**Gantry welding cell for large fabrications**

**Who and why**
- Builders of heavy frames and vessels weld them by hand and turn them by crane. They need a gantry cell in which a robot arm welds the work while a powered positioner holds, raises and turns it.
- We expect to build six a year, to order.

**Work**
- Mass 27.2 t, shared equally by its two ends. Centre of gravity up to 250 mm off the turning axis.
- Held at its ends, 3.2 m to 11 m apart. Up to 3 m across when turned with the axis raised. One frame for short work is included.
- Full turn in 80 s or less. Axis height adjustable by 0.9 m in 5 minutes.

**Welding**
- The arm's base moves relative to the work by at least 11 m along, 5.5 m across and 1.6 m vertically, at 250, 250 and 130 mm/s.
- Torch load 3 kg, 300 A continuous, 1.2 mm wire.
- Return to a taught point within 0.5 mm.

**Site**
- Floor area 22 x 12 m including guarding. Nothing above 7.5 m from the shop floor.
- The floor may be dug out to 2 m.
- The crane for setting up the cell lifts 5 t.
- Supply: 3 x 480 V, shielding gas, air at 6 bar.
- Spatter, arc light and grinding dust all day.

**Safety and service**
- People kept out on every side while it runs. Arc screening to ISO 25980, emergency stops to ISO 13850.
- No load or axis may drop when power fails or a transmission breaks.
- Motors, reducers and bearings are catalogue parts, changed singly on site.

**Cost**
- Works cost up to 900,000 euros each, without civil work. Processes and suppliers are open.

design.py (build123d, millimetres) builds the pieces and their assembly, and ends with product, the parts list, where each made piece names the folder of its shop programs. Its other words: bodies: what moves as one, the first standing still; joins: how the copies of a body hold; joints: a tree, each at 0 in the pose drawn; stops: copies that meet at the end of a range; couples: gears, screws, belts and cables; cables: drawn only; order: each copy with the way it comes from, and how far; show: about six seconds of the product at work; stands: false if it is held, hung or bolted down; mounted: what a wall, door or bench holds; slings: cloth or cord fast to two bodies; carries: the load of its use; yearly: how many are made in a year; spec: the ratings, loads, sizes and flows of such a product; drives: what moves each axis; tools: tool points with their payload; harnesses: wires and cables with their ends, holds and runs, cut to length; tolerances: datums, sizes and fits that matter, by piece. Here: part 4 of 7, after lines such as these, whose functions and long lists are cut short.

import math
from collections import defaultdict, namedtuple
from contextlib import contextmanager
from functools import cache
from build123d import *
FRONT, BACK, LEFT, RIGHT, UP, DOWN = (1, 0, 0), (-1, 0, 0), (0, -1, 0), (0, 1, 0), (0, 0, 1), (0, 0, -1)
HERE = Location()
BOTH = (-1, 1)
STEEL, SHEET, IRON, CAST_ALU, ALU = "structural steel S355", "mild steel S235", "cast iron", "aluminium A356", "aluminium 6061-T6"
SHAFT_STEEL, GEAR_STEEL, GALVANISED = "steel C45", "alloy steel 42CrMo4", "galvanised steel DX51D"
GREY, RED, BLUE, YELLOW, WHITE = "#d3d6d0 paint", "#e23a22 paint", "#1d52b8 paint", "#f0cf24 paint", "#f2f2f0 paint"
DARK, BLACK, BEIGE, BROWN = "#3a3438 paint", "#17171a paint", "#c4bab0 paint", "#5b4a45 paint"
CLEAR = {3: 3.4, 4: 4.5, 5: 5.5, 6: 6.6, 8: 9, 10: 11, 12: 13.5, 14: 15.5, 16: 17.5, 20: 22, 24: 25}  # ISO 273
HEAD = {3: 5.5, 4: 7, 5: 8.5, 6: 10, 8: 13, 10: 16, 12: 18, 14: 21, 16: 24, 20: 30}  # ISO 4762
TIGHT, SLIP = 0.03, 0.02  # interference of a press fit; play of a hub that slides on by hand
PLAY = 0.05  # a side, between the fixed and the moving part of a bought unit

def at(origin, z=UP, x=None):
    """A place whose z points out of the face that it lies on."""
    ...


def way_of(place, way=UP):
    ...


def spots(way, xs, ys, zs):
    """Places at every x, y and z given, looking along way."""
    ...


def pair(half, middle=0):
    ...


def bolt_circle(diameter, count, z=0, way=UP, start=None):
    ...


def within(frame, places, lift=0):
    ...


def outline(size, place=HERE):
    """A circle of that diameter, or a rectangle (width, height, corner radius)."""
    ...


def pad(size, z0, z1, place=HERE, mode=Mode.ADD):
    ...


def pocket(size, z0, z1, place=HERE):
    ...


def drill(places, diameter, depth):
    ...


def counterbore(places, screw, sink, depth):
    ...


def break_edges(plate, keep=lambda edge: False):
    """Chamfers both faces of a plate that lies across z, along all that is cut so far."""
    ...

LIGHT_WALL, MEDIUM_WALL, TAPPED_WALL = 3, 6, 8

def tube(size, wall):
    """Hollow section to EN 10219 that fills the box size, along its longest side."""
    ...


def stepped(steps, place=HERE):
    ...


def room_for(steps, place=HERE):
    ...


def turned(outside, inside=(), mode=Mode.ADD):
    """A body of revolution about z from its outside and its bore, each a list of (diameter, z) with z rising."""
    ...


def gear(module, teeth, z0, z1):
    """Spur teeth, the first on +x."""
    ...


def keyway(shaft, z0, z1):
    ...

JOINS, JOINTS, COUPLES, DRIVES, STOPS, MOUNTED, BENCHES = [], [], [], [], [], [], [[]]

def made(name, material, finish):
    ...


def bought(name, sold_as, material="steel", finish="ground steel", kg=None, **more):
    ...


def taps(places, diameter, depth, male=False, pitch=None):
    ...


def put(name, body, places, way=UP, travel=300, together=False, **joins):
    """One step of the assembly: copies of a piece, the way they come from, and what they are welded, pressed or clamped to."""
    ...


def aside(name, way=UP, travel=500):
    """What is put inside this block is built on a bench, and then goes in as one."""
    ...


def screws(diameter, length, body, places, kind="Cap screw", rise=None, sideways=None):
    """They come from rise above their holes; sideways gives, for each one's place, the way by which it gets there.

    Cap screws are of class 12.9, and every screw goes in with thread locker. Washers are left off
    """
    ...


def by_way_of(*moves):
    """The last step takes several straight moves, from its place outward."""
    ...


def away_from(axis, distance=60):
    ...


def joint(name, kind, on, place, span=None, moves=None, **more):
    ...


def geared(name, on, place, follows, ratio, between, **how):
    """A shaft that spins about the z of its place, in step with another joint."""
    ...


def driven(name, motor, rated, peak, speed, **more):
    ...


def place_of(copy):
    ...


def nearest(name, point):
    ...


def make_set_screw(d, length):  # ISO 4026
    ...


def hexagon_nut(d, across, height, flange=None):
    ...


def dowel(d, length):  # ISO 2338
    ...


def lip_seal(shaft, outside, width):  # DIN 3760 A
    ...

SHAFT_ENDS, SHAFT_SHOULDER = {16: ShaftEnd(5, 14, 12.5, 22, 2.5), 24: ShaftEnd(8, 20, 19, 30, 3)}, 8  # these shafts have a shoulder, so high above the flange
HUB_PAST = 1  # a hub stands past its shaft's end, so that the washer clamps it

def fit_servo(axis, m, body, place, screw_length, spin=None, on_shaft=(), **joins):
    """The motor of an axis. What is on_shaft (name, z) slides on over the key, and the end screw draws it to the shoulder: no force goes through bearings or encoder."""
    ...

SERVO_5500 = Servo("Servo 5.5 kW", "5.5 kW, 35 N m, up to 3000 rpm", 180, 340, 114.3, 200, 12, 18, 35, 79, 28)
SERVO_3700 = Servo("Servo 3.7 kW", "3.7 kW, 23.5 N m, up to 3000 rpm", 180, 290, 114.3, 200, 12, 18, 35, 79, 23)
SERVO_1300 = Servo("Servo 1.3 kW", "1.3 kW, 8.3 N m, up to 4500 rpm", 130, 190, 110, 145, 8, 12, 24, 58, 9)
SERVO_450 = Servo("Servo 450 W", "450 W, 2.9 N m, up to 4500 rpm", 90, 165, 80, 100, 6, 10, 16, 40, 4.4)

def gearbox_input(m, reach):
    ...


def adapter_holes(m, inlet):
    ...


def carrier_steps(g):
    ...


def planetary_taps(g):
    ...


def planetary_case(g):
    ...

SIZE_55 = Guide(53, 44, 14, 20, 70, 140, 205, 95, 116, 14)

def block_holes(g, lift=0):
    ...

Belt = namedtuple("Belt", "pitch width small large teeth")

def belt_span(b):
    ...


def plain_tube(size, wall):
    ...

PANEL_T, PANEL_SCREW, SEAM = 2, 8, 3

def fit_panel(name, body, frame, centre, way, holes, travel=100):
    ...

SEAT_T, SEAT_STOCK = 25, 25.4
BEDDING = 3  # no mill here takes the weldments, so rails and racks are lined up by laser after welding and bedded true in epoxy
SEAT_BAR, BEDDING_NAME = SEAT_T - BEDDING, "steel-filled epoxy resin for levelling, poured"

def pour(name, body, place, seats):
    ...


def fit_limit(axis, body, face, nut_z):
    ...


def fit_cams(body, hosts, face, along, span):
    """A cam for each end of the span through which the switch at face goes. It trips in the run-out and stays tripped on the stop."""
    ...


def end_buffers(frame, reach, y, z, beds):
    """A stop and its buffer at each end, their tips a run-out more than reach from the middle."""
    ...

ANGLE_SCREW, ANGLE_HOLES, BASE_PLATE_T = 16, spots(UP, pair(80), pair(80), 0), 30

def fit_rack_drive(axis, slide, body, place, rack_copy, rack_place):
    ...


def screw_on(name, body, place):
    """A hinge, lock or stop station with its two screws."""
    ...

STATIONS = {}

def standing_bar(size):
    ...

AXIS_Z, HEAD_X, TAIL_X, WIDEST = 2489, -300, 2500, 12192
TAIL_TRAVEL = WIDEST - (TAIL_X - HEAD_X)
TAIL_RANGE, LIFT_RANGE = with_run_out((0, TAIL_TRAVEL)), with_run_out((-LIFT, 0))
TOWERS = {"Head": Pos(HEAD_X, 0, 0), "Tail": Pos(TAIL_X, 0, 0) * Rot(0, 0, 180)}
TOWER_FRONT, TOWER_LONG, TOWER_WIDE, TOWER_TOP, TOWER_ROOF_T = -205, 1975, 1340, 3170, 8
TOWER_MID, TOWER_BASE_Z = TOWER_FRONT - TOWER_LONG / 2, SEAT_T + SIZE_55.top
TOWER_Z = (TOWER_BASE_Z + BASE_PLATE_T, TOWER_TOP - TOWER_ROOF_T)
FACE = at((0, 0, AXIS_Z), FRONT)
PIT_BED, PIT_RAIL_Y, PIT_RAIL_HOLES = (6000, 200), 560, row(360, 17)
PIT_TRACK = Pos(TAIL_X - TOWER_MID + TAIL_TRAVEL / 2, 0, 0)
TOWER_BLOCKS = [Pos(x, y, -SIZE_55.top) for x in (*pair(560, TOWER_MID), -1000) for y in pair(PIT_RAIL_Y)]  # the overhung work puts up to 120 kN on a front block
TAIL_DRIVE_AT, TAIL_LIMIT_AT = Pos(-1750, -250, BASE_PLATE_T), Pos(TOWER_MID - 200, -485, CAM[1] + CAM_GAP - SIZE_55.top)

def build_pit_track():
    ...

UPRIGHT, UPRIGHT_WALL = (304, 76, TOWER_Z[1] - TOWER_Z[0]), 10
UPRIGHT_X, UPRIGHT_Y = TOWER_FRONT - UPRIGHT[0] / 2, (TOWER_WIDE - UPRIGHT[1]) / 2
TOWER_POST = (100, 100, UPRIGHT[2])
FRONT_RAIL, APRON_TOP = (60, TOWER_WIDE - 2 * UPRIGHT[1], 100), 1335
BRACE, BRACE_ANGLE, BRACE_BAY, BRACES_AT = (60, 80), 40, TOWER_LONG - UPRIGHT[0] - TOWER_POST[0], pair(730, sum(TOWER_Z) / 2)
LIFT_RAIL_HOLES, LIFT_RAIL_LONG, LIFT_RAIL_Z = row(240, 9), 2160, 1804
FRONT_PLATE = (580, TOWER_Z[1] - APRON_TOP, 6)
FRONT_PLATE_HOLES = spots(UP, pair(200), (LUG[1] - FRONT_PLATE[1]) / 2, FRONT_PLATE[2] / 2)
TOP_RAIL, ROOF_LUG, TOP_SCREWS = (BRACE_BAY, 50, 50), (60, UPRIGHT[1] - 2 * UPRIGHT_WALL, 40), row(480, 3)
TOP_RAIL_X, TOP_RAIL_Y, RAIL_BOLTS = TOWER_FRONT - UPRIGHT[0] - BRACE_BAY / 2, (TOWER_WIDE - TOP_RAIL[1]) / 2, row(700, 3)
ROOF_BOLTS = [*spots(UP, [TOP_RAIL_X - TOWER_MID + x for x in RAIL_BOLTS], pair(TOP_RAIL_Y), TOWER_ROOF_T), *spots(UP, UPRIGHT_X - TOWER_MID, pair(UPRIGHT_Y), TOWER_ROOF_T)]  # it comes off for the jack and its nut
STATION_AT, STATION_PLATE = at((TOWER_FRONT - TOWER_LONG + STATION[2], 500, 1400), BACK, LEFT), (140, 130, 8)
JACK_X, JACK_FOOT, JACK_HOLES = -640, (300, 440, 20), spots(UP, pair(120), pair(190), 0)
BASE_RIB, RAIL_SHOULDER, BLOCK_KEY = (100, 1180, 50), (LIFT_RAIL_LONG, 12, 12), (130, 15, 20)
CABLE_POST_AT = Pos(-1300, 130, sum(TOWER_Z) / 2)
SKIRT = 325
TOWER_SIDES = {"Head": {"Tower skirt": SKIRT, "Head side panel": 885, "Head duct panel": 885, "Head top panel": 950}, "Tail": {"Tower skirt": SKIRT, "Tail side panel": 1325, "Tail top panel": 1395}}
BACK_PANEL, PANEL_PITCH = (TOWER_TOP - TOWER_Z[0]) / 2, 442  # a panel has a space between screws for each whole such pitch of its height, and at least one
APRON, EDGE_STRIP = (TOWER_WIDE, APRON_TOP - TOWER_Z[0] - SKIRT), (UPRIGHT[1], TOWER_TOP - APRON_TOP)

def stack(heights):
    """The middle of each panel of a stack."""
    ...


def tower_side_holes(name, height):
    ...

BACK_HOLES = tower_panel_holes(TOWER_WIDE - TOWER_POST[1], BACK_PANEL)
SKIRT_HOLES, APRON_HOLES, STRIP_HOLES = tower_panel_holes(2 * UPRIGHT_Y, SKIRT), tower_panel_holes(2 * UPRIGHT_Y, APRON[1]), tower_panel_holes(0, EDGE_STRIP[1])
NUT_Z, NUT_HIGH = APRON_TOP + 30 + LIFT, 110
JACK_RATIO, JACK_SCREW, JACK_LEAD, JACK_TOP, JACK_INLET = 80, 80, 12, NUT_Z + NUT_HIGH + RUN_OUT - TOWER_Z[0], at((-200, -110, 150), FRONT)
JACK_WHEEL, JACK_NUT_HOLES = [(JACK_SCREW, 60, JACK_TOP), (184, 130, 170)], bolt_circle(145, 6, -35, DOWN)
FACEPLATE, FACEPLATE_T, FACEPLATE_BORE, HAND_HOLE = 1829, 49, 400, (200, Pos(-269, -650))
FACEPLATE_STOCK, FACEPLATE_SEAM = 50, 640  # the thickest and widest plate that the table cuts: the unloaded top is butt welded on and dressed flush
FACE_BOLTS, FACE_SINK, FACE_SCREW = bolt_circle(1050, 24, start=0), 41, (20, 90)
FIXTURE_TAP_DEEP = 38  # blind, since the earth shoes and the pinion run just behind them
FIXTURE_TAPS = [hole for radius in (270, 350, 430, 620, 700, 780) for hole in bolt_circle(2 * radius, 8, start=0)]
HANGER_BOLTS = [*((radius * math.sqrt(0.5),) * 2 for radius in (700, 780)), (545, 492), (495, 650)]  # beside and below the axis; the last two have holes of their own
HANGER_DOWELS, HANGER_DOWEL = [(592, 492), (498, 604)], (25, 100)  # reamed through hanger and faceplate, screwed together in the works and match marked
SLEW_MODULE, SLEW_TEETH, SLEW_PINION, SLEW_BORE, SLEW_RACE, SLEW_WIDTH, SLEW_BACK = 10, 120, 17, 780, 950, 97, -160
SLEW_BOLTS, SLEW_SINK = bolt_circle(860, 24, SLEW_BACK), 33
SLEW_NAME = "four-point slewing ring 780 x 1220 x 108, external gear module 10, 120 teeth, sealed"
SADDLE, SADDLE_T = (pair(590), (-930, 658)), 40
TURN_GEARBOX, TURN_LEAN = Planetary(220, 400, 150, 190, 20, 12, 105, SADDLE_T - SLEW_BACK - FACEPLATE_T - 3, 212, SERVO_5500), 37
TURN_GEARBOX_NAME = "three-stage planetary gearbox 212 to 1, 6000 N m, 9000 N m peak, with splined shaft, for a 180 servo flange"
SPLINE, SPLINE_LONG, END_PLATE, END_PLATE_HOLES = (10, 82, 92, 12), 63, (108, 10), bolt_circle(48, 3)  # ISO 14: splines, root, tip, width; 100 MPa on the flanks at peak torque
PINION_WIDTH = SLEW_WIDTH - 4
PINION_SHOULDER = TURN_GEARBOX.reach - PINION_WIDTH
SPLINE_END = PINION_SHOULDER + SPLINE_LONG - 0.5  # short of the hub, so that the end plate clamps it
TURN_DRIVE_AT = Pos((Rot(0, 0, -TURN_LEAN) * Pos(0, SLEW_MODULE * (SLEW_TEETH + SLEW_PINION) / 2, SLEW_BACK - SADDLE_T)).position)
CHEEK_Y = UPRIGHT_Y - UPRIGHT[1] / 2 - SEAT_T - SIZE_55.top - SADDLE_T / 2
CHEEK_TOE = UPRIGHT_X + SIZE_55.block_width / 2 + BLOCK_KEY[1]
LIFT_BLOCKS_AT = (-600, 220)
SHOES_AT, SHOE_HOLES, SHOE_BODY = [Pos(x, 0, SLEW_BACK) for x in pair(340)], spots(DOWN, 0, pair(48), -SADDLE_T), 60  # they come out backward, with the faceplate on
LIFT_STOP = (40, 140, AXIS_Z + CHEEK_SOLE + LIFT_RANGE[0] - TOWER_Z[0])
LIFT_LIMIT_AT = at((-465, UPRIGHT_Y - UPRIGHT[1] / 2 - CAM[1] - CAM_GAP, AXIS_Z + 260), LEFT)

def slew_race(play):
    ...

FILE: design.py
@bought("Ring bedding", BEDDING_NAME + " for a slewing ring", "resin", "#4a4a4c plastic", 1.1)
def make_ring_bedding():
    with BuildPart() as layer:
        pad(SLEW_RACE, SLEW_BACK, SLEW_BACK + BEDDING)
        pocket(SLEW_BORE, SLEW_BACK, SLEW_BACK + BEDDING)
        drill(within(HERE, SLEW_BOLTS, BEDDING), CLEAR[20], BEDDING)
    return layer.part


@bought("Slewing ring inner", SLEW_NAME, GEAR_STEEL, "blackened steel", 165)
def make_slewing_ring_inner():
    top = SLEW_BACK + SLEW_WIDTH
    with BuildPart() as ring:
        turned([*slew_race(0), (SLEW_RACE, top)], [(SLEW_BORE, SLEW_BACK + BEDDING), (SLEW_BORE, top)])
        counterbore(within(HERE, SLEW_BOLTS, SLEW_WIDTH), 20, SLEW_SINK, SLEW_WIDTH)
    return ring.part


@bought("Slewing ring gear", SLEW_NAME, GEAR_STEEL, "blackened steel", 305, threads=taps(within(HERE, FACE_BOLTS, -FACEPLATE_T), 20, 45))
def make_slewing_ring_gear():
    with BuildPart() as ring:
        gear(SLEW_MODULE, SLEW_TEETH, -FACEPLATE_T - SLEW_WIDTH, -FACEPLATE_T)
        turned([*slew_race(4 * PLAY), (SLEW_RACE + 4 * PLAY, 0)], mode=Mode.SUBTRACT)
        drill(within(HERE, FACE_BOLTS, -FACEPLATE_T), 20, 45)
    return ring.part


def spline(z0, z1, play=0.0, mode=Mode.ADD):
    count, root, tip, width = SPLINE
    with BuildSketch(Plane.XY.offset(z0), mode=Mode.PRIVATE) as section:
        with PolarLocations(root / 2, count):
            Rectangle(2 * (tip - root), width + play)
        Circle(tip / 2 + 10 * play, mode=Mode.INTERSECT)
        Circle((root + play) / 2)
    extrude(section.sketch, z1 - z0, mode=mode)


@bought("Slewing pinion", "hardened spur pinion module 10, 17 teeth, splined bore ISO 14 10 x 82 x 92", GEAR_STEEL)
def make_slewing_pinion():
    with BuildPart() as pinion:
        gear(SLEW_MODULE, SLEW_PINION, 0, PINION_WIDTH)
        spline(0, PINION_WIDTH, 0.02, Mode.SUBTRACT)
        pocket(END_PLATE[0] + 2, SPLINE_LONG, PINION_WIDTH)
    return pinion.part


@made("Pinion end plate", STEEL, "blackened steel")
def make_pinion_end_plate():
    with BuildPart() as plate:
        pad(END_PLATE[0], 0, END_PLATE[1])
        drill(within(HERE, END_PLATE_HOLES, END_PLATE[1]), CLEAR[12], END_PLATE[1])
    return plate.part


@bought("Turn gearbox case", TURN_GEARBOX_NAME, "cast iron", DARK, 85, threads=planetary_taps(TURN_GEARBOX))
def make_turn_gearbox_case():
    return planetary_case(TURN_GEARBOX)


@bought("Turn gearbox input", TURN_GEARBOX_NAME, kg=2)
def make_turn_gearbox_input():
    return gearbox_input(TURN_GEARBOX.motor, 0.55 * TURN_GEARBOX.length - 0.5)


@bought("Turn gearbox output", TURN_GEARBOX_NAME, kg=22, threads=taps(within(HERE, END_PLATE_HOLES, SPLINE_END), 12, 26))
def make_turn_gearbox_output():
    with BuildPart() as carrier:
        stepped(carrier_steps(TURN_GEARBOX._replace(reach=PINION_SHOULDER)))
        spline(PINION_SHOULDER, SPLINE_END)
        drill(within(HERE, END_PLATE_HOLES, SPLINE_END), 12, 26)
    return carrier.part


SHOE_TERMINAL = at((0, 0, -SADDLE_T - 40), DOWN)


@bought("Earth shoe", "sprung copper-graphite earth shoe 400 A in an insulated holder", "copper", "copper", 2, threads=taps([SHOE_TERMINAL], 10, 20))
def make_earth_shoe():  # keeps the welding current out of the slewing ring
    with BuildPart() as shoe:
        stepped([((76, 120, 12), -SADDLE_T - 10, -SADDLE_T), (SHOE_BODY, -SADDLE_T, 75), (45, 75, -SLEW_BACK - FACEPLATE_T), (22, SHOE_TERMINAL.position.Z, 0)])
        drill(within(HERE, SHOE_HOLES, 10), CLEAR[8], 10)
        drill([SHOE_TERMINAL], 10, 20)
    return shoe.part


def faceplate_blank(plate, keep):
    with BuildSketch(mode=Mode.PRIVATE) as blank:
        RegularPolygon(FACEPLATE / 2, 8, rotation=22.5)
        Circle(FACEPLATE_BORE / 2, mode=Mode.SUBTRACT)
        with Locations(HAND_HOLE[1]):
            Circle(HAND_HOLE[0] / 2, mode=Mode.SUBTRACT)
        split(bisect_by=Plane.ZX.offset(FACEPLATE_SEAM), keep=keep)
    extrude(blank.sketch, FACEPLATE_T, dir=DOWN)
    break_edges(plate, keep=lambda edge: math.isclose(edge.center().Y, FACEPLATE_SEAM))
    drill([hole for hole in FIXTURE_TAPS if (hole.position.Y > FACEPLATE_SEAM) == (keep == Keep.TOP)], 20, FIXTURE_TAP_DEEP)


@made("Faceplate", STEEL, "oiled steel")
def make_faceplate():
    with BuildPart() as plate:
        faceplate_blank(plate, Keep.BOTTOM)
        with Locations(FACE_BOLTS):
            CounterSinkHole(CLEAR[FACE_SCREW[0]] / 2, FACE_SINK / 2, counter_sink_angle=90)
        drill([Pos(side * x, -y) for side in BOTH for x, y in HANGER_BOLTS[2:]], 20, FIXTURE_TAP_DEEP)
        drill([Pos(side * x, -y) for side in BOTH for x, y in HANGER_DOWELS], HANGER_DOWEL[0] - TIGHT, FACEPLATE_T)
    return plate.part


@made("Faceplate top", STEEL, "oiled steel")
def make_faceplate_top():
    with BuildPart() as plate:
        faceplate_blank(plate, Keep.TOP)
    return plate.part


@bought("Faceplate screw", "countersunk socket screw M20 x 90, class 10.9, to ISO 10642", finish="zinc steel", threads=taps([Pos(0, 0, 52 - FACE_SCREW[1])], FACE_SCREW[0], 52, True))
def make_faceplate_screw():
    d, length = FACE_SCREW
    with BuildPart() as screw:
        turned([(d, -length), (d, (d - FACE_SINK) / 2), (FACE_SINK - 1, -0.5), (FACE_SINK - 1, 0)])
        with BuildSketch():
            RegularPolygon(6, 6, major_radius=False)
        extrude(amount=-6, mode=Mode.SUBTRACT)
    return screw.part

def build_tower(name):
    tower, body, saddle, plate = TOWERS[name], {"Head": "ground", "Tail": "tailstock"}[name], name + " saddle", name + " faceplate"
    base, face, jack, out = tower * Pos(0, 0, TOWER_BASE_Z), tower * FACE, tower * Pos(JACK_X, 0, TOWER_Z[0]), way_of(tower, FRONT)
    middle, rear = sum(TOWER_Z) / 2, TOWER_FRONT - TOWER_LONG + TOWER_POST[0] / 2
    seats = [tower * at((UPRIGHT_X, side * (UPRIGHT_Y - UPRIGHT[1] / 2), LIFT_RAIL_Z), (0, -side, 0), UP) for side in BOTH]
    shield = tower * at((TOWER_FRONT - FRONT_PLATE[2] / 2 - 12, 0, APRON_TOP + FRONT_PLATE[1] / 2), FRONT)
    if name == "Tail":
        put("Roller block 55", body, within(base, TOWER_BLOCKS), BACK, 2200)
    with aside(name + " frame"):
        floor = put("Tower base", body, base)
        put("Base rib", body, [jack * Pos(x, 0) for x in pair((JACK_FOOT[0] + BASE_RIB[0]) / 2 + 10)], weld=floor)
        uprights = put("Tower upright", body, [tower * Pos(UPRIGHT_X, y, middle) for y in pair(UPRIGHT_Y)], weld=floor)
        posts = put("Tower post", body, [*(tower * Pos(rear, y, middle) for y in pair((TOWER_WIDE - TOWER_POST[1]) / 2)), tower * CABLE_POST_AT], weld=floor)
        front_rail = put("Tower front rail", body, tower * Pos(TOWER_FRONT - FRONT_RAIL[0] / 2, 0, APRON_TOP - FRONT_RAIL[2] / 2), out, weld=uprights)
        for k, y in enumerate(pair(UPRIGHT_Y)):
            braces = [tower * Pos(TOWER_FRONT - UPRIGHT[0] - BRACE_BAY / 2, y, z) * Rot(turn, -BRACE_ANGLE, 0) for z, turn in zip(BRACES_AT, (180, 0))]
            put("Tower brace", body, braces, -way_of(seats[k]), weld=[uprights[k], posts[k]])
            seat = put("Lift rail seat", body, seats[k], way_of(seats[k]), 100, weld=uprights[k])
            put("Rail shoulder", body, within(seats[k], spots(UP, 0, pair((SIZE_55.width + RAIL_SHOULDER[1]) / 2), SEAT_BAR)), way_of(seats[k]), 100, weld=seat)
            put("Lift stop", body, tower * Pos(CHEEK_TOE - LIFT_STOP[0] / 2, y - BOTH[k] * (UPRIGHT[1] + LIFT_STOP[1]) / 2, TOWER_Z[0]), way_of(seats[k]), 100, weld=[floor, uprights[k]])
            put("Tower top rail", body, tower * Pos(TOP_RAIL_X, BOTH[k] * TOP_RAIL_Y, TOWER_Z[1] - TOP_RAIL[2] / 2), weld=[uprights[k], posts[k]])
            put("Roof lug", body, tower * Pos(UPRIGHT_X, y, TOWER_Z[1]), weld=uprights[k])
        put("Buffer lug", body, within(shield, FRONT_PLATE_HOLES, -FRONT_PLATE[2]), weld=front_rail)
        put("Station plate", body, tower * STATION_AT, -out, weld=posts[1])
        fit_cams(body, [uprights[1]] * 2, tower * LIFT_LIMIT_AT, UP, LIFT_RANGE)
    screws(SIZE_55.thread, 50, body, [base * place * hole for place in TOWER_BLOCKS for hole in block_holes(SIZE_55, BASE_PLATE_T)])
    clad_tower_front(tower, body)
    STATIONS[name] = screw_on("Stop station", body, tower * STATION_AT)
    for seat in seats:
        pour("Lift rail bedding", body, seat * Pos(0, 0, SEAT_T), nearest("Lift rail seat", seat.position))
        put("Lift rail", body, seat * Pos(0, 0, SEAT_T), UP, 2500)
        screws(SIZE_55.screw, 45, body, [seat * Pos(x, 0, SEAT_T + SIZE_55.height - SIZE_55.sink) for x in LIFT_RAIL_HOLES])
    if name == "Tail":
        rack_copy = nearest("X rack", (base * TAIL_DRIVE_AT).position)
        joint("Tail travel", "slide", "ground", at((base * TOWER_BLOCKS[0]).position, FRONT), TAIL_RANGE, body)
        driven("Tail travel", fit_rack_drive("Tail travel", "Tail travel", body, base * TAIL_DRIVE_AT, rack_copy, place_of(rack_copy)), 12000, 16600, 100)
        fit_limit("Tail travel", body, base * TAIL_LIMIT_AT, BASE_PLATE_T - TAIL_LIMIT_AT.position.Z)
    nut_at = tower * Pos(JACK_X, 0, NUT_Z)
    with aside(name + " jack", UP, 3200):
        put("Jack housing", body, jack)
        screw = put("Jack screw", name + " screw", jack, together=True)
        nut = put("Jack nut", saddle, nut_at, together=True)
        worm = put("Jack worm", name + " lift rotor", jack * JACK_INLET, together=True)
        lift_motor = fit_servo(name + " lift", SERVO_3700, body, jack * JACK_INLET, 40)[:2]
    screws(20, 55, body, within(jack, JACK_HOLES, 30))
    blocks = [[seat * Pos(AXIS_Z + z - LIFT_RAIL_Z, 0, SEAT_T) for z in LIFT_BLOCKS_AT] for seat in seats]
    for level in zip(*blocks):
        put("Block 55", saddle, list(level), UP, 1500)
    drive = face * TURN_DRIVE_AT
    spin = drive * Rot(0, 0, 270 - TURN_LEAN + 180 / SLEW_PINION + (90 - TURN_LEAN) * SLEW_TEETH / SLEW_PINION)
    with aside(saddle, UP, 1700):
        front = put("Saddle plate", saddle, face)
        cheeks = put("Saddle cheek", saddle, within(tower, spots(LEFT, 0, pair(CHEEK_Y), AXIS_Z)), -out, weld=front)
        for cheek, side in zip(cheeks, blocks):
            keys = [Pos(out * toward * (SIZE_55.block_width + BLOCK_KEY[1]) / 2) * place * Pos(0, 0, SIZE_55.top - BLOCK_KEY[2]) for place, toward in zip(side, (1, -1))]
            put("Block key", saddle, keys, way_of(side[0], DOWN), 60, weld=cheek)
        shelf = put("Nut plate", saddle, nut_at, DOWN, weld=cheeks)
        webs = put("Saddle web", saddle, [face * Pos(0, 0, x) for x in pair(100, JACK_X)], UP, 800, weld=[shelf, *cheeks])
        put("Earth shoe", saddle, within(face, SHOES_AT))
        by_way_of(out * -160, (0, 0, 1200))
        put("Turn gearbox case", saddle, drive, -out)
        output = put("Turn gearbox output", name + " pinion", spin, together=True)
        hub = put("Turn gearbox input", name + " turn rotor", drive * Pos(0, 0, -TURN_GEARBOX.length), together=True)
        screws(TURN_GEARBOX.screw, 65, saddle, within(drive, bolt_circle(TURN_GEARBOX.circle, TURN_GEARBOX.count, SADDLE_T)))
        pinion = put("Slewing pinion", name + " pinion", spin * Pos(0, 0, PINION_SHOULDER), out, 100)
        end_plate = place_of(pinion) * Pos(0, 0, SPLINE_LONG)
        put("Pinion end plate", name + " pinion", end_plate, out, 50)
        screws(12, 30, name + " pinion", within(end_plate, END_PLATE_HOLES, END_PLATE[1]), "Hex bolt")
        turn_motor = fit_servo(name + " turn", SERVO_5500, saddle, place_of(hub) * Rot(0, 0, 90), 40, place_of(hub))[:2]
        screws(8, 25, saddle, [hole for shoe in within(face, SHOES_AT) for hole in within(shoe, SHOE_HOLES, 10)])
        screws(10, 16, saddle, [shoe * SHOE_TERMINAL * Pos(0, 0, 3) for shoe in within(face, SHOES_AT)], "Hex bolt")
    for side in blocks:
        screws(SIZE_55.thread, 60, saddle, [place * hole for place in side for hole in block_holes(SIZE_55, SADDLE_T)], rise=300)
    screws(16, 70, saddle, within(nut_at, JACK_NUT_HOLES), sideways=away_from(nut_at))
    fit_limit(name + " lift", saddle, tower * LIFT_LIMIT_AT, LIFT_LIMIT_AT.position.Y - CHEEK_Y + SADDLE_T / 2)
    pour("Ring bedding", saddle, face, front)
    put("Slewing ring inner", saddle, face, out)
    ring = put("Slewing ring gear", plate, face, together=True)
    screws(20, 100, saddle, within(face, SLEW_BOLTS, SLEW_WIDTH - SLEW_SINK), rise=300)
    with aside(name + " plate", out, 300):
        put("Faceplate top", plate, face, UP, 50, weld=put("Faceplate", plate, face))
    put("Faceplate screw", plate, within(face, FACE_BOLTS), out, 130)
    with aside(name + " roof", UP, 2200):
        roof = put("Tower roof", body, tower * Pos(TOWER_MID, 0, TOWER_Z[1]))
        put("Lifting eye", body, within(tower, TOWER_EYES), weld=roof)
        put("Tower front plate", body, shield, DOWN, weld=roof)
    screws(16, 35, body, within(place_of(roof), ROOF_BOLTS), "Hex bolt")
    screws(8, 20, body, within(shield, FRONT_PLATE_HOLES))
    STOPS.extend({"joint": name + " lift", "at": end, "between": meet} for end, meet in zip(LIFT_RANGE, ([cheeks[0], nearest("Lift stop", seats[0].position)], [nut, screw])))
    joint(name + " lift", "slide", body, at(blocks[0][0].position), LIFT_RANGE, saddle)
    joint(name + " turn", "hinge", saddle, face * Pos(0, 0, (SLEW_BACK - FACEPLATE_T) / 2), moves=plate)
    geared(name + " screw", body, jack * Pos(0, 0, JACK_INLET.position.Z), name + " lift", -360 / JACK_LEAD, [screw, nut], unit=True)
    geared(name + " lift rotor", body, jack * JACK_INLET, name + " screw", JACK_RATIO, [worm, screw], unit=True)
    geared(name + " pinion", saddle, drive, name + " turn", -SLEW_TEETH / SLEW_PINION, [pinion, ring])
    geared(name + " turn rotor", saddle, place_of(hub), name + " pinion", TURN_GEARBOX.ratio, [hub, output], unit=True)
    driven(name + " lift", lift_motor, 175000, 200000, 3.7)
    driven(name + " turn", turn_motor, 40700, 60000, 6)


TOWER_EYES = spots(LEFT, pair(TOWER_LONG / 2 - 160, TOWER_MID), pair(TOWER_WIDE / 2 - 110), TOWER_TOP)


def clad_tower(name):
    tower, body, panels = TOWERS[name], {"Head": "ground", "Tail": "tailstock"}[name], TOWER_SIDES[name]
    for side in BOTH:
        kinds = [kind if side > 0 else kind.replace("duct", "side") for kind in panels]
        holes = [fit_panel(kind, body, tower, (TOWER_MID, side * TOWER_WIDE / 2, z), (0, side, 0), tower_side_holes(kind, high), 400 if "top" in kind else 100) for kind, high, z in zip(kinds, panels.values(), stack(list(panels.values())))]
        screws(PANEL_SCREW, 12, body, sum(holes, []), "Button screw")
    backs = ["Tail cable panel" if name == "Tail" else "Head back panel", "Tower back panel"]
    screws(PANEL_SCREW, 12, body, sum((fit_panel(kind, body, tower, (TOWER_FRONT - TOWER_LONG, 0, z), BACK, BACK_HOLES) for kind, z in zip(backs, stack([BACK_PANEL] * 2))), []), "Button screw")


def clad_tower_front(tower, body):
    foot, low, high = stack([SKIRT, APRON[1], EDGE_STRIP[1]])
    holes = fit_panel("Tower front skirt", body, tower, (TOWER_FRONT, 0, foot), FRONT, SKIRT_HOLES)
    holes += fit_panel("Tower apron", body, tower, (TOWER_FRONT, 0, low), FRONT, APRON_HOLES)
    for y in pair(UPRIGHT_Y):
        holes += fit_panel("Tower edge strip", body, tower, (TOWER_FRONT, y, high), FRONT, STRIP_HOLES)
    screws(PANEL_SCREW, 12, body, holes, "Button screw")


# ---- Fixture frame: bolted to the headstock's hangers; at the tailstock, forks and side stops hold it both ways across the axis and let it float along it.
# Work that bears at the four work stops puts up to 67 kN on a hanger: 28 kN m when turned on its side, which two dowels and four screws take
FIXTURE_TUBE, FIXTURE_Z, FIXTURE_GAP = (150, 100), 1590, 75
FIXTURE_END, FIXTURE_Y = (FIXTURE_TUBE[0], 1900, FIXTURE_TUBE[1]), 795
FIXTURE_SIDE, FIXTURE_CROSS = (TAIL_X - HEAD_X - 2 * (FIXTURE_GAP + FIXTURE_TUBE[0]), *FIXTURE_TUBE), (FIXTURE_TUBE[0], 2 * FIXTURE_Y - FIXTURE_TUBE[0], FIXTURE_TUBE[1])
HANGER, HANGER_Y, JAW, JAW_TAPER = (60, 150, 550), 545, (165, 150, 60), (35, 12)  # JAW_TAPER: its length from the root, and what it takes off the thickness
HANGER_Z = FIXTURE_Z - FIXTURE_TUBE[1] / 2 - JAW[2] + HANGER[2] / 2
JAW_BOLTS, JAW_SEAT = spots(DOWN, pair(32), pair(45), 0), Pos(FIXTURE_GAP + FIXTURE_TUBE[0] / 2 - HANGER[0] - JAW[0] / 2, 0, -JAW[2] / 2)
NUT_PAD, SIDE_STOP, FORK_PLAY = (110, 200, 30), (110, 40, 30), 0.5
WORK_CLAMP, WORK_CLAMPS_AT, CLAMP_SCREWS = (120, 40, 20), pair(1080), pair(35)


def hanger_holes(side, holes):
    return [at((HANGER[0] / 2, side * (beside - HANGER_Y), AXIS_Z - below - HANGER_Z), FRONT) for beside, below in holes]


def hanger(side):
    with BuildPart() as bar:
        Box(*HANGER)
        drill(hanger_holes(side, HANGER_BOLTS), CLEAR[20], HANGER[0])
        drill(hanger_holes(side, HANGER_DOWELS), HANGER_DOWEL[0], HANGER[0])
    return bar.part


@bought("Hanger dowel", "hardened pull dowel ISO 8735 25 x 100", "bearing steel")
def make_hanger_dowel():
    return dowel(*HANGER_DOWEL)


@made("Left hanger", STEEL, DARK)
def make_left_hanger():
    return hanger(-1)


@made("Right hanger", STEEL, DARK)
def make_right_hanger():
    return hanger(1)


@made("Hanger jaw", STEEL, DARK)
def make_hanger_jaw():  # thins from its root as the bending falls, clear of the side stops
    end, face = JAW[0] / 2, JAW[2] / 2
    with BuildPart() as jaw:
        with BuildSketch(Plane.XZ):
            Polygon((-end, face), (-end, -face), (JAW_TAPER[0] - end, JAW_TAPER[1] - face), (end, JAW_TAPER[1] - face), (end, face), align=None)
        extrude(amount=JAW[1] / 2, both=True)
        drill(within(JAW_SEAT, JAW_BOLTS), CLEAR[20], JAW[2])
    return jaw.part


FIXTURE_SEATS = [Pos(0, y, -FIXTURE_TUBE[1] / 2) for y in pair(HANGER_Y)]
FIXTURE_BOLTS = [hole for seat in FIXTURE_SEATS for hole in within(seat, JAW_BOLTS)]


@made("Fixture end", STEEL, BROWN)
def make_fixture_end():
    with BuildPart() as member:
        tube(FIXTURE_END, TAPPED_WALL)
        drill(FIXTURE_BOLTS, CLEAR[20], TAPPED_WALL)
    return member.part


@made("Nut pad", STEEL, "blackened steel")
def make_nut_pad():  # lies in the end tube and spreads the screws' pull to its side walls
    with BuildPart() as plate:
        pad(NUT_PAD[:2], 0, NUT_PAD[2])
        drill(JAW_BOLTS, 20, NUT_PAD[2])
    return plate.part


@made("Side stop", STEEL, BROWN)
def make_side_stop():  # set against the fork with a feeler gauge and welded
    return standing_bar(SIDE_STOP)


@made("Fixture side", STEEL, BROWN)
def make_fixture_side():
    with BuildPart() as member:
        tube(FIXTURE_SIDE, TAPPED_WALL)
        drill(spots(UP, [x + screw for x in WORK_CLAMPS_AT for screw in CLAMP_SCREWS], 0, FIXTURE_TUBE[1] / 2), 8, TAPPED_WALL)
    return member.part


@made("Fixture cross", STEEL, BROWN)
def make_fixture_cross():
    return plain_tube(FIXTURE_CROSS, MEDIUM_WALL)


@made("Work stop", STEEL, "blackened steel")
def make_work_stop():
    with BuildPart() as bar:
        pad(WORK_CLAMP[:2], 0, WORK_CLAMP[2])
        drill(spots(UP, CLAMP_SCREWS, 0, WORK_CLAMP[2]), CLEAR[8], WORK_CLAMP[2])
    return bar.part


def build_fixture():
    body, middle = "Head faceplate", Pos((HEAD_X + TAIL_X) / 2, 0, FIXTURE_Z)
    for name, tower in TOWERS.items():
        for hand, side in zip(("Left", "Right"), BOTH):
            place = tower * Pos(HANGER[0] / 2, side * HANGER_Y, HANGER_Z)
            put("Hanger dowel", name + " faceplate", within(place, hanger_holes(side, HANGER_DOWELS), -HANGER_DOWEL[1] - 5), way_of(tower, FRONT), 100, press=nearest("Faceplate", place.position))
            with aside(f"{name} {hand.lower()} hanger", way_of(tower, FRONT)):
                bar = put(hand + " hanger", name + " faceplate", place)
                jaws = pair((FIXTURE_TUBE[1] + JAW[2] + FORK_PLAY) / 2, FIXTURE_Z + FORK_PLAY / 2)[:1 if name == "Head" else 2]
                put("Hanger jaw", name + " faceplate", [tower * Pos(HANGER[0] + JAW[0] / 2, side * HANGER_Y, z) * Rot(turn, 0, 0) for z, turn in zip(jaws, (0, 180))], way_of(tower, FRONT), weld=bar)
            screws(20, 90, name + " faceplate", within(place, hanger_holes(side, HANGER_BOLTS)))
    with aside("fixture", LEFT, 1900):
        ends = put("Fixture end", body, [middle * Pos(x, 0) for x in pair((FIXTURE_SIDE[0] + FIXTURE_TUBE[0]) / 2)])
        sides = put("Fixture side", body, [middle * Pos(0, y) for y in pair(FIXTURE_Y)], weld=ends)
        put("Fixture cross", body, middle, weld=sides)
    for seat, way in zip(FIXTURE_SEATS, (LEFT, RIGHT)):
        put("Nut pad", body, place_of(ends[0]) * seat * Pos(0, 0, TAPPED_WALL), way, 550)
        put("Side stop", body, within(place_of(ends[1]) * seat, spots(DOWN, 0, pair((JAW[1] + FORK_PLAY + SIDE_STOP[1]) / 2), 0)), DOWN, 60, weld=ends[1])
    screws(20, 90, body, within(place_of(ends[0]), FIXTURE_BOLTS, JAW[2] - JAW_TAPER[1]), "Hex bolt")
    stops = [middle * Pos(x, y, FIXTURE_TUBE[1] / 2) for x in WORK_CLAMPS_AT for y in pair(FIXTURE_Y)]
    put("Work stop", body, stops)
    screws(8, 30, body, [place * Pos(x, 0, WORK_CLAMP[2]) for place in stops for x in CLAMP_SCREWS])


def build_positioner():
    build_pit_track()
    for name in TOWERS:
        build_tower(name)
    buffers = end_buffers(PIT_TRACK, (TAIL_TRAVEL + TOWER_LONG) / 2 + PANEL_T, PIT_RAIL_Y + 80, SEAT_T, ["Pit rail bed-2", "Pit rail bed-4"])
    STOPS.extend({"joint": "Tail travel", "at": end, "between": [panel, buffer]} for end, panel, buffer in zip(TAIL_RANGE, ("Tower front skirt-2", "Tail cable panel-1"), buffers))
    build_fixture()


# ======================================================================================================================
# Arm. Each link is drawn upright: x forward, z away from the base, the lower arm on the -y side.
# ======================================================================================================================
SHOULDER_X, SHOULDER_Z, LOWER_ARM, ELBOW_RISE, FOREARM, WRIST, WRIST_RISE = 150, 505, 760, 200, 970, 200, 30
ARM_POSE = dict(J1=14, J2=4, J3=7, J4=-9, J5=168, J6=13)  # J5 is 90 with the wrist straight
ARM_RANGE = dict(J1=(-180, 180), J2=(-110, 155), J3=(-165, 220), J4=(-150, 150), J5=(-45, 180), J6=(-200, 200))
STOCK = 2  # on cast faces that are machined
LEAD_IN = 0.5

# Hollow cycloidal reducers. Their frame: the case's seat on z = 0, the output toward +z, the motor toward +x.
PILOT_PLAY, RING_GRIP = 0.1, 0.015  # of the reducers' milled seats, which are too large for the boring head; of an N7 bearing seat
Cycloid = namedtuple("Cycloid", "name rim flange circle count screw pilot spigot body face out out_circle out_count out_screw tube seal module wheel pinion mesh floor back housing ratio motor")
LARGE = Cycloid("Large", 250, 22, 233, 14, 10, 199, 26, 210, 50, 180, 142, 9, 12, 60, 75, 2, 88, 24, (-70, -52), -74, -110, 264, 36.75, SERVO_1300)
SMALL = Cycloid("Small", 181, 18, 166, 12, 8, 140, 20, 148, 40, 124, 96, 8, 10, 42, 55, 1.5, 80, 22, (-52, -38), -56, -78, 192, 36.57, SERVO_450)
OUT_RECESS, SEAL_WIDTH, O_RING = 3, 8, 3
PLUG, PLUG_TAP, GREASE_WAY = 8, 12, 42  # each grease chamber has an inlet and a vent
LARGE_NAME = "hollow cycloidal reducer size 100, 36.75 to 1, 980 N m, with main bearings and centre gear"
SMALL_NAME = "hollow cycloidal reducer size 27, 36.57 to 1, 265 N m, with main bearings and centre gear"


def motor_place(c):
    return Pos(c.module * (c.wheel + c.pinion) / 2, 0, c.back)


def carrier_shape(c):
    return [(c.out - 20, -c.spigot, 0), (c.out + 10, 0, c.flange), (c.out - 0.04, c.flange, c.face)]


def centre_gear_shape(c):
    return [(c.tube + 14, c.mesh[1], -8), (c.tube + 24, -16, -8)]


def output_holes(c, z):
    return bolt_circle(c.out_circle, c.out_count, z)


def cycloid_case(c):
    with BuildPart() as case:
        turned([(c.pilot - 2, -c.spigot), (c.pilot - 0.04, 1 - c.spigot), (c.pilot - 0.04, 0), (c.pilot + 4, 0), (c.pilot + 4, 0.8 * O_RING), (c.pilot + 12, 0.8 * O_RING), (c.pilot + 12, 0), (c.rim, 0), (c.rim, c.flange), (c.body, c.flange), (c.body, c.face - 6)])
        room_for(carrier_shape(c))
        drill(bolt_circle(c.circle, c.count, c.flange), CLEAR[c.screw], c.flange)
    return case.part


def cycloid_carrier(c):
    with BuildPart() as carrier:
        stepped(carrier_shape(c))
        chamfer(carrier.edges().sort_by(Axis.Z)[-1], 1)
        for crank in bolt_circle(0.66 * c.pilot, 3):  # the spur gears on the three crankshafts
            pad(0.24 * c.pilot, -c.spigot - 12, -c.spigot - 3, crank)
            pad(0.07 * c.pilot, -c.spigot - 3, -c.spigot, crank)
        pocket(c.tube - TIGHT, -c.spigot, c.face)
        room_for(centre_gear_shape(c))
        drill(output_holes(c, c.face), c.out_screw, 2 * c.out_screw)
    return carrier.part


def centre_gear(c):
    with BuildPart() as wheel:
        gear(c.module, c.wheel, *c.mesh)
        stepped(centre_gear_shape(c))
        pocket(c.tube + 2, c.mesh[0], 0)
    return wheel.part


def o_ring(c):
    with BuildPart() as ring:
        Torus((c.pilot + 5 + O_RING) / 2, O_RING / 2)
    return ring.part


def cable_tube_profile(c):
    low, bore = c.back - 4, c.tube - 6
    return [(c.tube - 2, low), (c.tube, low + 3), (c.tube, c.face - 1), (c.tube - 1, c.face)], [(bore + 2, low), (bore, low + 1), (bore, c.face - 1), (bore + 2, c.face)]


def pinion_profile(c):
    tip, hub, bore = c.module * (c.pinion + 2), c.module * (c.pinion - 4), c.motor.shaft + SLIP
    start, end = c.mesh[0] - c.back - SHAFT_SHOULDER - 1, c.motor.reach + HUB_PAST - SHAFT_SHOULDER
    return [(hub - 1, 0), (hub, 0.5), (hub, start), (tip, start), (tip, end)], [(bore + 1, 0), (bore, 0.5), (bore, end - 0.5), (bore + 1, end)]


def motor_pinion(c):
    outside, inside = pinion_profile(c)
    with BuildPart() as pinion:
        turned(outside[:3])
        gear(c.module, c.pinion, outside[3][1], outside[4][1])
        turned(inside, mode=Mode.SUBTRACT)
        keyway(c.motor.shaft, 0, outside[4][1])
    return pinion.part


def turned_piece(profile):
    with BuildPart() as piece:
        turned(*profile)
    return piece.part


@bought("Large reducer case", LARGE_NAME, finish="#14306e paint", kg=7)
def make_large_reducer_case():
    return cycloid_case(LARGE)


@bought("Large reducer carrier", LARGE_NAME, kg=11, threads=taps(output_holes(LARGE, LARGE.face), LARGE.out_screw, 2 * LARGE.out_screw))
def make_large_reducer_carrier():
    return cycloid_carrier(LARGE)


@bought("Large centre gear", LARGE_NAME, kg=3)
def make_large_centre_gear():
    return centre_gear(LARGE)


@bought("Small reducer case", SMALL_NAME, finish="#14306e paint", kg=3.3)
def make_small_reducer_case():
    return cycloid_case(SMALL)


@bought("Small reducer carrier", SMALL_NAME, kg=4.5, threads=taps(output_holes(SMALL, SMALL.face), SMALL.out_screw, 2 * SMALL.out_screw))
def make_small_reducer_carrier():
    return cycloid_carrier(SMALL)


@bought("Small centre gear", SMALL_NAME, kg=1.2)
def make_small_centre_gear():
    return centre_gear(SMALL)


@bought("Large O-ring", "ORING 204x3", "rubber NBR", "black rubber")
def make_large_o_ring():
    return o_ring(LARGE)


@bought("Small O-ring", "ORING 145x3", "rubber NBR", "black rubber")
def make_small_o_ring():
    return o_ring(SMALL)


@bought("Large lip seal", "radial shaft seal DIN 3760 A 60 x 75 x 8, NBR", "rubber NBR", "black rubber")
def make_large_lip_seal():
    return lip_seal(LARGE.tube, LARGE.seal, SEAL_WIDTH)


@bought("Small lip seal", "radial shaft seal DIN 3760 A 42 x 55 x 8, NBR", "rubber NBR", "black rubber")
def make_small_lip_seal():
    return lip_seal(SMALL.tube, SMALL.seal, SEAL_WIDTH)


@made("Large cable tube", SHAFT_STEEL, "blackened steel")
def make_large_cable_tube():
    return turned_piece(cable_tube_profile(LARGE))


@made("Small cable tube", SHAFT_STEEL, "blackened steel")
def make_small_cable_tube():
    return turned_piece(cable_tube_profile(SMALL))


@made("Large motor pinion", GEAR_STEEL, "bright steel")
def make_large_motor_pinion():
    return motor_pinion(LARGE)


@made("Small motor pinion", GEAR_STEEL, "bright steel")
def make_small_motor_pinion():
    return motor_pinion(SMALL)


def motor_pad(c):
    return (c.motor.flange + 8, c.motor.flange + 8, 14)


def gear_housing(c, seat):
    """As cast: stock on the reducer's seat, the motor's pad, the grease chamber and the way for the cable tube."""
    motor, (room, depth) = seat * motor_place(c), pinion_room(c)
    pad(c.housing - 4, -10, STOCK, seat)
    stepped([(motor_pad(c), -STOCK, 4 * c.motor.screw), (room + 16, 0, depth + 6)], motor)
    pocket(room - 6, -STOCK, depth - STOCK, motor)
    pocket(c.pilot - 6, c.floor, STOCK, seat)
    pocket(c.tube + 6, c.back - 20, 0, seat)


def grease_ways(ports):
    drill(ports, PLUG - 1, GREASE_WAY)
    drill(ports, PLUG, PLUG_TAP)


@bought("Grease plug", "hexagon socket pipe plug DIN 906 M8 x 1", finish="zinc steel", threads=taps([HERE], PLUG, PLUG, True, 1))
def make_grease_plug():
    return make_set_screw(PLUG, PLUG)


def fit_plugs(body, frame, ports):
    for port in within(frame, ports, -1):
        put("Grease plug", body, port, way_of(port), 20)


def pinion_room(c):
    return c.module * (c.pinion + 2) + 6, c.mesh[1] - c.back + 6


def end_screw_room(c):
    """In the floor of the pinion's room."""
    screw = SHAFT_ENDS[c.motor.shaft].screw
    return HEAD[screw] + 3, screw


def gear_seats(c, seat):
    """As machined: the seats of reducer, seal and motor."""
    motor, m, (room, depth), (head_room, head_depth) = seat * motor_place(c), c.motor, pinion_room(c), end_screw_room(c)
    pocket(c.housing, 0, STOCK, seat)
    pocket(c.pilot + PILOT_PLAY, -c.spigot - 1, 0, seat)
    pocket(c.seal, c.floor - SEAL_WIDTH, 0, seat)
    drill(within(seat, bolt_circle(c.circle, c.count)), c.screw, 3 * c.screw)
    pocket(motor_pad(c), -STOCK, 0, motor)
    pocket(m.pilot, 0, 6, motor)
    pocket(room, 0, depth, motor)
    pocket(head_room, depth, depth + head_depth, motor)
    drill(adapter_holes(m, motor), m.screw, 3 * m.screw)


def fit_cycloid(axis, c, seat, housing, case_body, out_body, out_seat, sense, sockets):
    """Seal, reducer with its cable tube, and motor. sense is 1 if the output turns about the seat's z as the joint's angle rises."""
    out, size = way_of(seat), c.name
    put(size + " lip seal", case_body, seat * Pos(0, 0, c.floor - SEAL_WIDTH), out, 110, press=housing)
    with aside(axis + " reducer", out, 140):
        put(size + " reducer case", case_body, seat)
        carrier = put(size + " reducer carrier", out_body, out_seat, together=True)
        wheel = put(size + " centre gear", axis + " centre gear", seat, together=True)
        put(size + " cable tube", out_body, out_seat, -out, 180, press=carrier)  # through the centre gear, with the carrier's face on the anvil
        put(size + " O-ring", case_body, seat * Pos(0, 0, 0.4 * O_RING), -out, 130)
    screws(c.screw, 40 if c is LARGE else 30, case_body, within(seat, bolt_circle(c.circle, c.count, c.flange)))
    motor = seat * motor_place(c)
    case, rotor, pinion = fit_servo(axis, c.motor, case_body, motor * Rot(0, 0, sockets), 25 if c is LARGE else 20, motor * Rot(0, 0, 180 + 180 / c.pinion), [(size + " motor pinion", SHAFT_SHOULDER)])
    geared(axis + " centre gear", case_body, seat, axis, sense * c.ratio, [wheel, carrier], unit=True)
    geared(axis + " rotor", case_body, motor, axis + " centre gear", -c.wheel / c.pinion, [pinion, wheel])
    return case, rotor


# ---- Base
BASE_PLATE, BASE_T, BASE_BOLTS, BASE_DRUM, BASE_ROOM, BASE_HIGH = (390, 390, 30), 25, 335, 325, 285, 160
J1_SEAT = at((0, 0, 165), DOWN, BACK)
BASE_DECK = (92, J1_SEAT.position.Z - LARGE.face + OUT_RECESS)
BASE_SPOT, BOLT_SPOT = LARGE.out_circle + 26, 32
BASE_BOX, BASE_MOUTH, BASE_BACK = (200, 150, 12), (164, 112, 12), at((-250, 0, 77), BACK, LEFT)
BASE_HOLES = spots(UP, pair(BASE_BOLTS / 2), pair(BASE_BOLTS / 2), BASE_T - STOCK)
BASE_DOWELS, BASE_STUD = spots(DOWN, 0, pair(178), 0), at((-100, 10, BASE_DECK[0] - STOCK), DOWN)
CONNECTOR_PLATE, CONNECTOR_SCREWS = (198, 146, 10), spots(UP, pair(91), [-55, 0, 55], 0)
BASE_SOCKETS, BATTERY_BOARD_AT = spots(UP, pair(40), -28, 0), Pos(0, 26, 0)
BOARD, BOARD_T, BOARD_HOLES, STANDOFF = (90, 44, 3), 1.6, spots(UP, pair(40), pair(17), 0), 8
PLATE_T = 3


def arm_base_casting():
    with BuildPart() as base:
        pad(BASE_PLATE, -STOCK, BASE_T)
        pad(BASE_DRUM, BASE_T, BASE_HIGH)
        fillet(base.edges().filter_by(GeomType.CIRCLE).filter_by(lambda e: e.radius > 100), 6)
        pad(BASE_BOX, -130, STOCK, BASE_BACK)
        pocket(BASE_ROOM, -STOCK, BASE_DECK[0] - STOCK)
        pocket(BASE_ROOM, BASE_DECK[1], BASE_HIGH)
        pocket(LARGE.tube + 10, 0, BASE_HIGH)
        pocket(BASE_MOUTH, -85, STOCK, BASE_BACK)
        pocket((150, 62, 12), -140, 0, BASE_BACK * Pos(0, -22))  # cable way under the deck
    return base.part


@made("Arm base", IRON, BLUE)
def make_arm_base():
    with BuildPart() as base:
        add(arm_base_casting())
        pocket(BASE_PLATE, -STOCK, 0)
        pocket(BASE_BOX, 0, STOCK, BASE_BACK)
        pocket(LARGE.out + PILOT_PLAY, BASE_DECK[1] - OUT_RECESS, BASE_HIGH)
        pocket(BASE_SPOT, 0, BASE_DECK[0])
        drill(within(J1_SEAT, output_holes(LARGE, J1_SEAT.position.Z - BASE_DECK[0])), CLEAR[LARGE.out_screw], 30)
        drill(within(HERE, BASE_HOLES, STOCK), BOLT_SPOT, STOCK)
        drill(BASE_HOLES, CLEAR[16], BASE_T)
        drill(BASE_DOWELS, 12, BASE_T)
        drill([BASE_STUD], 6, 14)
        drill(within(BASE_BACK, CONNECTOR_SCREWS), 5, 16)
    return base.part


@made("Connector plate", SHEET, BLUE)
def make_connector_plate():
    with BuildPart() as plate:
        pad(CONNECTOR_PLATE, 0, PLATE_T)
        drill(within(HERE, CONNECTOR_SCREWS, PLATE_T), CLEAR[5], PLATE_T)
        drill(within(HERE, BASE_SOCKETS, PLATE_T), 32.5, PLATE_T)
        drill(within(BATTERY_BOARD_AT, BOARD_HOLES, PLATE_T), 3, PLATE_T)
    return plate.part


SOCKET_NAME = "circular bulkhead socket M40, 36 pins, with lock nut M32 x 1.5"


@bought("Base socket", SOCKET_NAME, "zinc", "nickel", 0.15, threads=taps([HERE], 32, 14, True, 1.5))
def make_base_socket():
    return turned_piece([[(30, -14), (32, -13), (32, 0), (46, 0), (46, 4), (40, 4), (40, 22)]])


@bought("Socket nut", "lock nut M32 x 1.5", "brass", "nickel", 0.013, threads=taps([Pos(0, 0, 5)], 32, 5, False, 1.5))
def make_socket_nut():
    return hexagon_nut(32, 36, 5)


@bought("Standoff", "hexagon standoff M3 x 8, male and female", "brass", "nickel", 0.002, threads=taps([HERE], 3, 3, True) + taps([Pos(0, 0, STANDOFF)], 3, 6))
def make_standoff():
    with BuildPart() as post:
        with BuildSketch():
            RegularPolygon(2.75, 6, major_radius=False)
        extrude(amount=STANDOFF)
        pad(3, -3, 0)
        drill([Pos(0, 0, STANDOFF)], 3, 6)
    return post.part


def bare_board():
    with BuildPart() as board:
        pad(BOARD, 0, BOARD_T)
        drill(within(HERE, BOARD_HOLES, BOARD_T), 3.2, BOARD_T)
    return board.part


def fit_board(name, body, place):
    put("Standoff", body, within(place, BOARD_HOLES), way_of(place), 110)
    put(name, body, place * Pos(0, 0, STANDOFF), way_of(place), 110)
    screws(3, 6, body, within(place, BOARD_HOLES, STANDOFF + BOARD_T))


HOLDER_AT, HOLDER_PEG, HOLDER_PEGS = (-25, 10), 2.64, ((2.75, 6), (49.23, -6))  # Keystone 2460 holder for an AA cell


@made("Battery board", "FR4", "green")
def make_battery_board():  # a 3.6 V lithium cell of 2.6 Ah keeps the encoders' counts for two years with the controller off
    with BuildPart() as board:
        add(bare_board())
        drill([Pos(HOLDER_AT) * Pos(x, y, BOARD_T) for x, y in HOLDER_PEGS], HOLDER_PEG, BOARD_T)
    return board.part


# ---- Turret
J2_SEAT = at((SHOULDER_X, -45, SHOULDER_Z), LEFT, DOWN)
TURRET_RIM = 375
TURRET_DRUM = [(TURRET_RIM, 165), (TURRET_RIM, 176), (TURRET_RIM - 12, 182), (335, 184), (BASE_DRUM, 192), (316, 245), (290, 266), (250, 271)]
TURRET_NECK = [(215, 0, 0, (312, 312, 150)), (300, 35, 0, (290, 226, 105)), (385, 105, 5, (240, 112, 48)), (480, 146, 8, (236, 92, 30))]  # z, x, y, section
NECK_BACK, TURRET_CORES = 45, [((180, 48, 20), 0, 276, 95), ((104, 78, 24), 0, 297, 156), ((44, 100, 14), 12, 352, 108)]  # the neck is hollow from behind
TOOLING_HOLE, TURRET_TOOLING = 6.6, spots(UP, 0, pair(175), 184)  # to hold castings on the mill

def turret_casting():
    with BuildPart() as shoulder:
        pad(LARGE.housing, LARGE.back + 4, 0, J2_SEAT)
        fillet(shoulder.edges().sort_by(Axis.Y)[-1], 22)
    with BuildPart() as turret:
        loft([outline(size, Pos(x, y, z)) for z, x, y, size in TURRET_NECK])
        pocket((400, 400, 25), -200, 200, at((NECK_BACK - 200, 0, 466), RIGHT))  # the J1 motor's bay
        pocket((400, 400, 25), -200, 400, at((0, 260, 512), FRONT))  # the J2 motor's bay
        pocket(LARGE.housing + 8, -1, 100, J2_SEAT)
        turned(TURRET_DRUM)
        add(shoulder.part)
        turned([(305, 160), (298, 232)], [(LARGE.housing + 4, 160), (LARGE.housing + 8, 232)], Mode.SUBTRACT)  # cored out under the skirt
        gear_housing(LARGE, J1_SEAT)
        gear_housing(LARGE, J2_SEAT)
        for size, y, z, reach in TURRET_CORES:
            pocket(size, NECK_BACK - 30, reach, at((0, y, z), FRONT))
    return turret.part


TURRET_PORTS = [*spots(UP, 0, pair(72), TURRET_DRUM[-1][1]), *(J2_SEAT * at(Vector(way) * LARGE.housing / 2 + Vector(0, 0, -44), way) for way in (BACK, RIGHT))]
TURRET_STUDS = [at((10, 105, 271), UP), at((60, 61, 560), RIGHT)]  # tapped for cable ties


@made("Turret", IRON, BLUE)
def make_turret():
    with BuildPart() as turret:
        add(turret_casting())
        gear_seats(LARGE, J1_SEAT)
        gear_seats(LARGE, J2_SEAT)
        drill(TURRET_STUDS, 6, 16)
        grease_ways(TURRET_PORTS)
        drill(TURRET_TOOLING, TOOLING_HOLE, 20)
    return turret.part


# ---- Lower arm: from the shoulder at the origin to the elbow on +z
J3_SEAT = at((0, -62, 0), LEFT, BACK)
Hub = namedtuple("Hub", "reducer seat size outer web mouth cover circle")
SHOULDER_HUB = Hub(LARGE, Pos(-SHOULDER_X, 0, -SHOULDER_Z) * J2_SEAT, 232, 140, 20, 168, 204, 186)
ELBOW_HUB = Hub(SMALL, Pos(0, 0, LOWER_ARM) * J3_SEAT, 180, 118, 20, 120, 152, 137)
SHANK = [(20, 200, 100, 178), (130, 168, 100, 183), (250, 124, 106, 200), (400, 110, 112, 208), (550, 112, 112, 200), (670, 134, 109, 178), (745, 152, 107, 173)]  # z, width, near and far side
SHANK_WALL, SHANK_CORNER = 10, 24
WINDOWS = {"Short": (54, 70, 20), "Long": (54, 130, 20)}
SHANK_WINDOWS = [(kind, at((0, -seat, z), RIGHT)) for kind, z, seat in (("Short", 215, 107), ("Long", 380, 114), ("Short", 545, 114))]  # each has a lid in a rebate
INNER_STUD = at((10, -188, 380), RIGHT)  # the inner harness is tied to it
SHANK_STUDS, SHANK_TOOLING = spots(BACK, -68, -158, [290, 560]), spots(LEFT, pair(15), -205, [200, 560])


def hub_screws(h, z=0):
    return bolt_circle(h.circle, 6, z)


def lid_size(kind, play=0):
    return WINDOWS[kind][0] + 8 + play, WINDOWS[kind][1] + 32 + play, 16


def lid_screws(kind, z=0):
    return spots(UP, 0, pair(WINDOWS[kind][1] / 2 + 9), z)


def shank_loft(wall):
    return [outline((width - 2 * wall, far - near - 2 * wall, SHANK_CORNER - wall), Pos(0, -(near + far) / 2, z)) for z, width, near, far in SHANK]


def lower_arm_casting():
    with BuildPart() as arm:
        for h in (SHOULDER_HUB, ELBOW_HUB):
            pad(h.size, h.reducer.face - OUT_RECESS - STOCK, h.outer, h.seat)
        fillet(arm.edges().filter_by(GeomType.CIRCLE).sort_by(Axis.Y)[:2], 12)
        loft(shank_loft(0))
        for stud in SHANK_STUDS:
            pad(24, -20, 0, stud)
        loft(shank_loft(SHANK_WALL), mode=Mode.SUBTRACT)
        for stud in SHANK_STUDS:
            pad(20, -26, -5, stud)
        for h in (SHOULDER_HUB, ELBOW_HUB):
            pad(h.cover + 2, h.outer - 20, h.outer + STOCK, h.seat)
            pad(h.mouth + 10, h.reducer.face, h.reducer.face + h.web + STOCK, h.seat)
            pocket(h.mouth, h.reducer.face + h.web + STOCK, h.outer + STOCK, h.seat)
            pocket(h.reducer.tube + 10, 0, h.outer, h.seat)
        for kind, seat in SHANK_WINDOWS:
            pocket(WINDOWS[kind], -26, 20, seat)
        pad(20, -14, 0, INNER_STUD)
    return arm.part


@made("Lower arm", CAST_ALU, BLUE)
def make_lower_arm():
    with BuildPart() as arm:
        add(lower_arm_casting())
        for h in (SHOULDER_HUB, ELBOW_HUB):
            c = h.reducer
            pocket(h.size + 2, 0, c.face - OUT_RECESS, h.seat)
            pocket(c.out + PILOT_PLAY, 0, c.face, h.seat)
            pocket(h.cover + 4, h.outer, h.outer + STOCK, h.seat)
            pocket(h.mouth - 2, c.face + h.web, h.outer, h.seat)
            drill(within(h.seat, output_holes(c, c.face + h.web)), CLEAR[c.out_screw], h.web)
            drill(within(h.seat, hub_screws(h, h.outer)), 5, 16)
        drill([*SHANK_STUDS, INNER_STUD], 6, 14)
        drill(SHANK_TOOLING, TOOLING_HOLE, 30)
        for kind, seat in SHANK_WINDOWS:
            pocket(lid_size(kind, 1), 0, 10, seat)
            drill(within(seat, lid_screws(kind)), 4, 2 * SHANK_WALL)
    return arm.part


def shank_lid(kind):
    with BuildPart() as lid:
        pad(lid_size(kind), 0, PANEL_T)
        drill(lid_screws(kind, PANEL_T), CLEAR[4], PANEL_T)
    return lid.part


@made("Short shank lid", SHEET, BLUE)
def make_short_shank_lid():
    return shank_lid("Short")


@made("Long shank lid", SHEET, BLUE)
def make_long_shank_lid():
    return shank_lid("Long")


def hub_cover(h):
    with BuildPart() as cover:
        pad(h.cover, 0, PLATE_T)
        drill(hub_screws(h, PLATE_T), CLEAR[5], PLATE_T)
    return cover.part


@made("Shoulder cover", SHEET, BLUE)
def make_shoulder_cover():
    return hub_cover(SHOULDER_HUB)


@made("Elbow cover", SHEET, BLUE)
def make_elbow_cover():
    return hub_cover(ELBOW_HUB)


# ---- Elbow, with the drive of J4. J4_SEAT has z along the forearm, x along y and y along z.
J4_SEAT = at((135, 0, ELBOW_RISE), FRONT)
CASING, CASING_AT, CASING_LONG = (190, 186, 34), Pos(-10, -9), 68
WAVE = namedtuple("Wave", "rim flange circle count body depth face bore shaft out out_circle inlet in_circle in_end ratio")(147, 11, 132, 12, 115, 32.5, 25, 36, 44, 97, 72, 54, 45, -39.5, 50)
WAVE_NAME = "forearm roll reducer: sealed strain wave gear size 32 with hollow shaft, 50 to 1, 76 N m"
WAVE_OUTPUT, WAVE_INPUT = [(WAVE.out + 8, 6, 16), (WAVE.out - 0.04, 16, WAVE.face)], [(WAVE.inlet, WAVE.in_end, -20), (78, -20, -8), (WAVE.shaft, -8, WAVE.face + 1)]
J4_BELT, J4_BELT_TURN = Belt(5, 15, 32, 48, 72), Rot(0, 0, 225)
J4_MOTOR_XY = (J4_BELT_TURN * Pos(belt_span(J4_BELT), 0)).position
J4_PLATE_T, HOOD_LONG, HOOD_WALL, HOOD_END, HOOD_FOOT = 8, 150, 6, 12, 20
HOOD_SCREWS = [Pos(62, 61), Pos(-82, 61), Pos(62, -79)]
HOOD_WINDOW = ((90, 100, 20), at((85, -9, -70), FRONT))
FEEDER_FOOT, FEEDER_SCREWS = (110, 142, 12), spots(DOWN, pair(45), pair(62), 0)
ELBOW_NECK = [(-45, 56, -8, (44, 90, 20)), (20, 68, 2, (64, 118, 28)), (95, 88, 5, (80, 126, 30)), (130, 101, 5, (62, 130, 24))]  # z, x, y, section
ELBOW_CORES = [((38, 78, 12), 33, 51, (25, 88)), ((80, 110, 12), 5, 120, (60, 106)), ((26, 26, 12), -52, 257, (50, 122)), ((26, 44, 12), -81, 212, (50, 122))]
ELBOW_PORTS = [at((0, -24, -SMALL.housing / 2), DOWN), at((0, 12, -50), RIGHT)]
ELBOW_STUD = at((0, 12, 65), RIGHT)
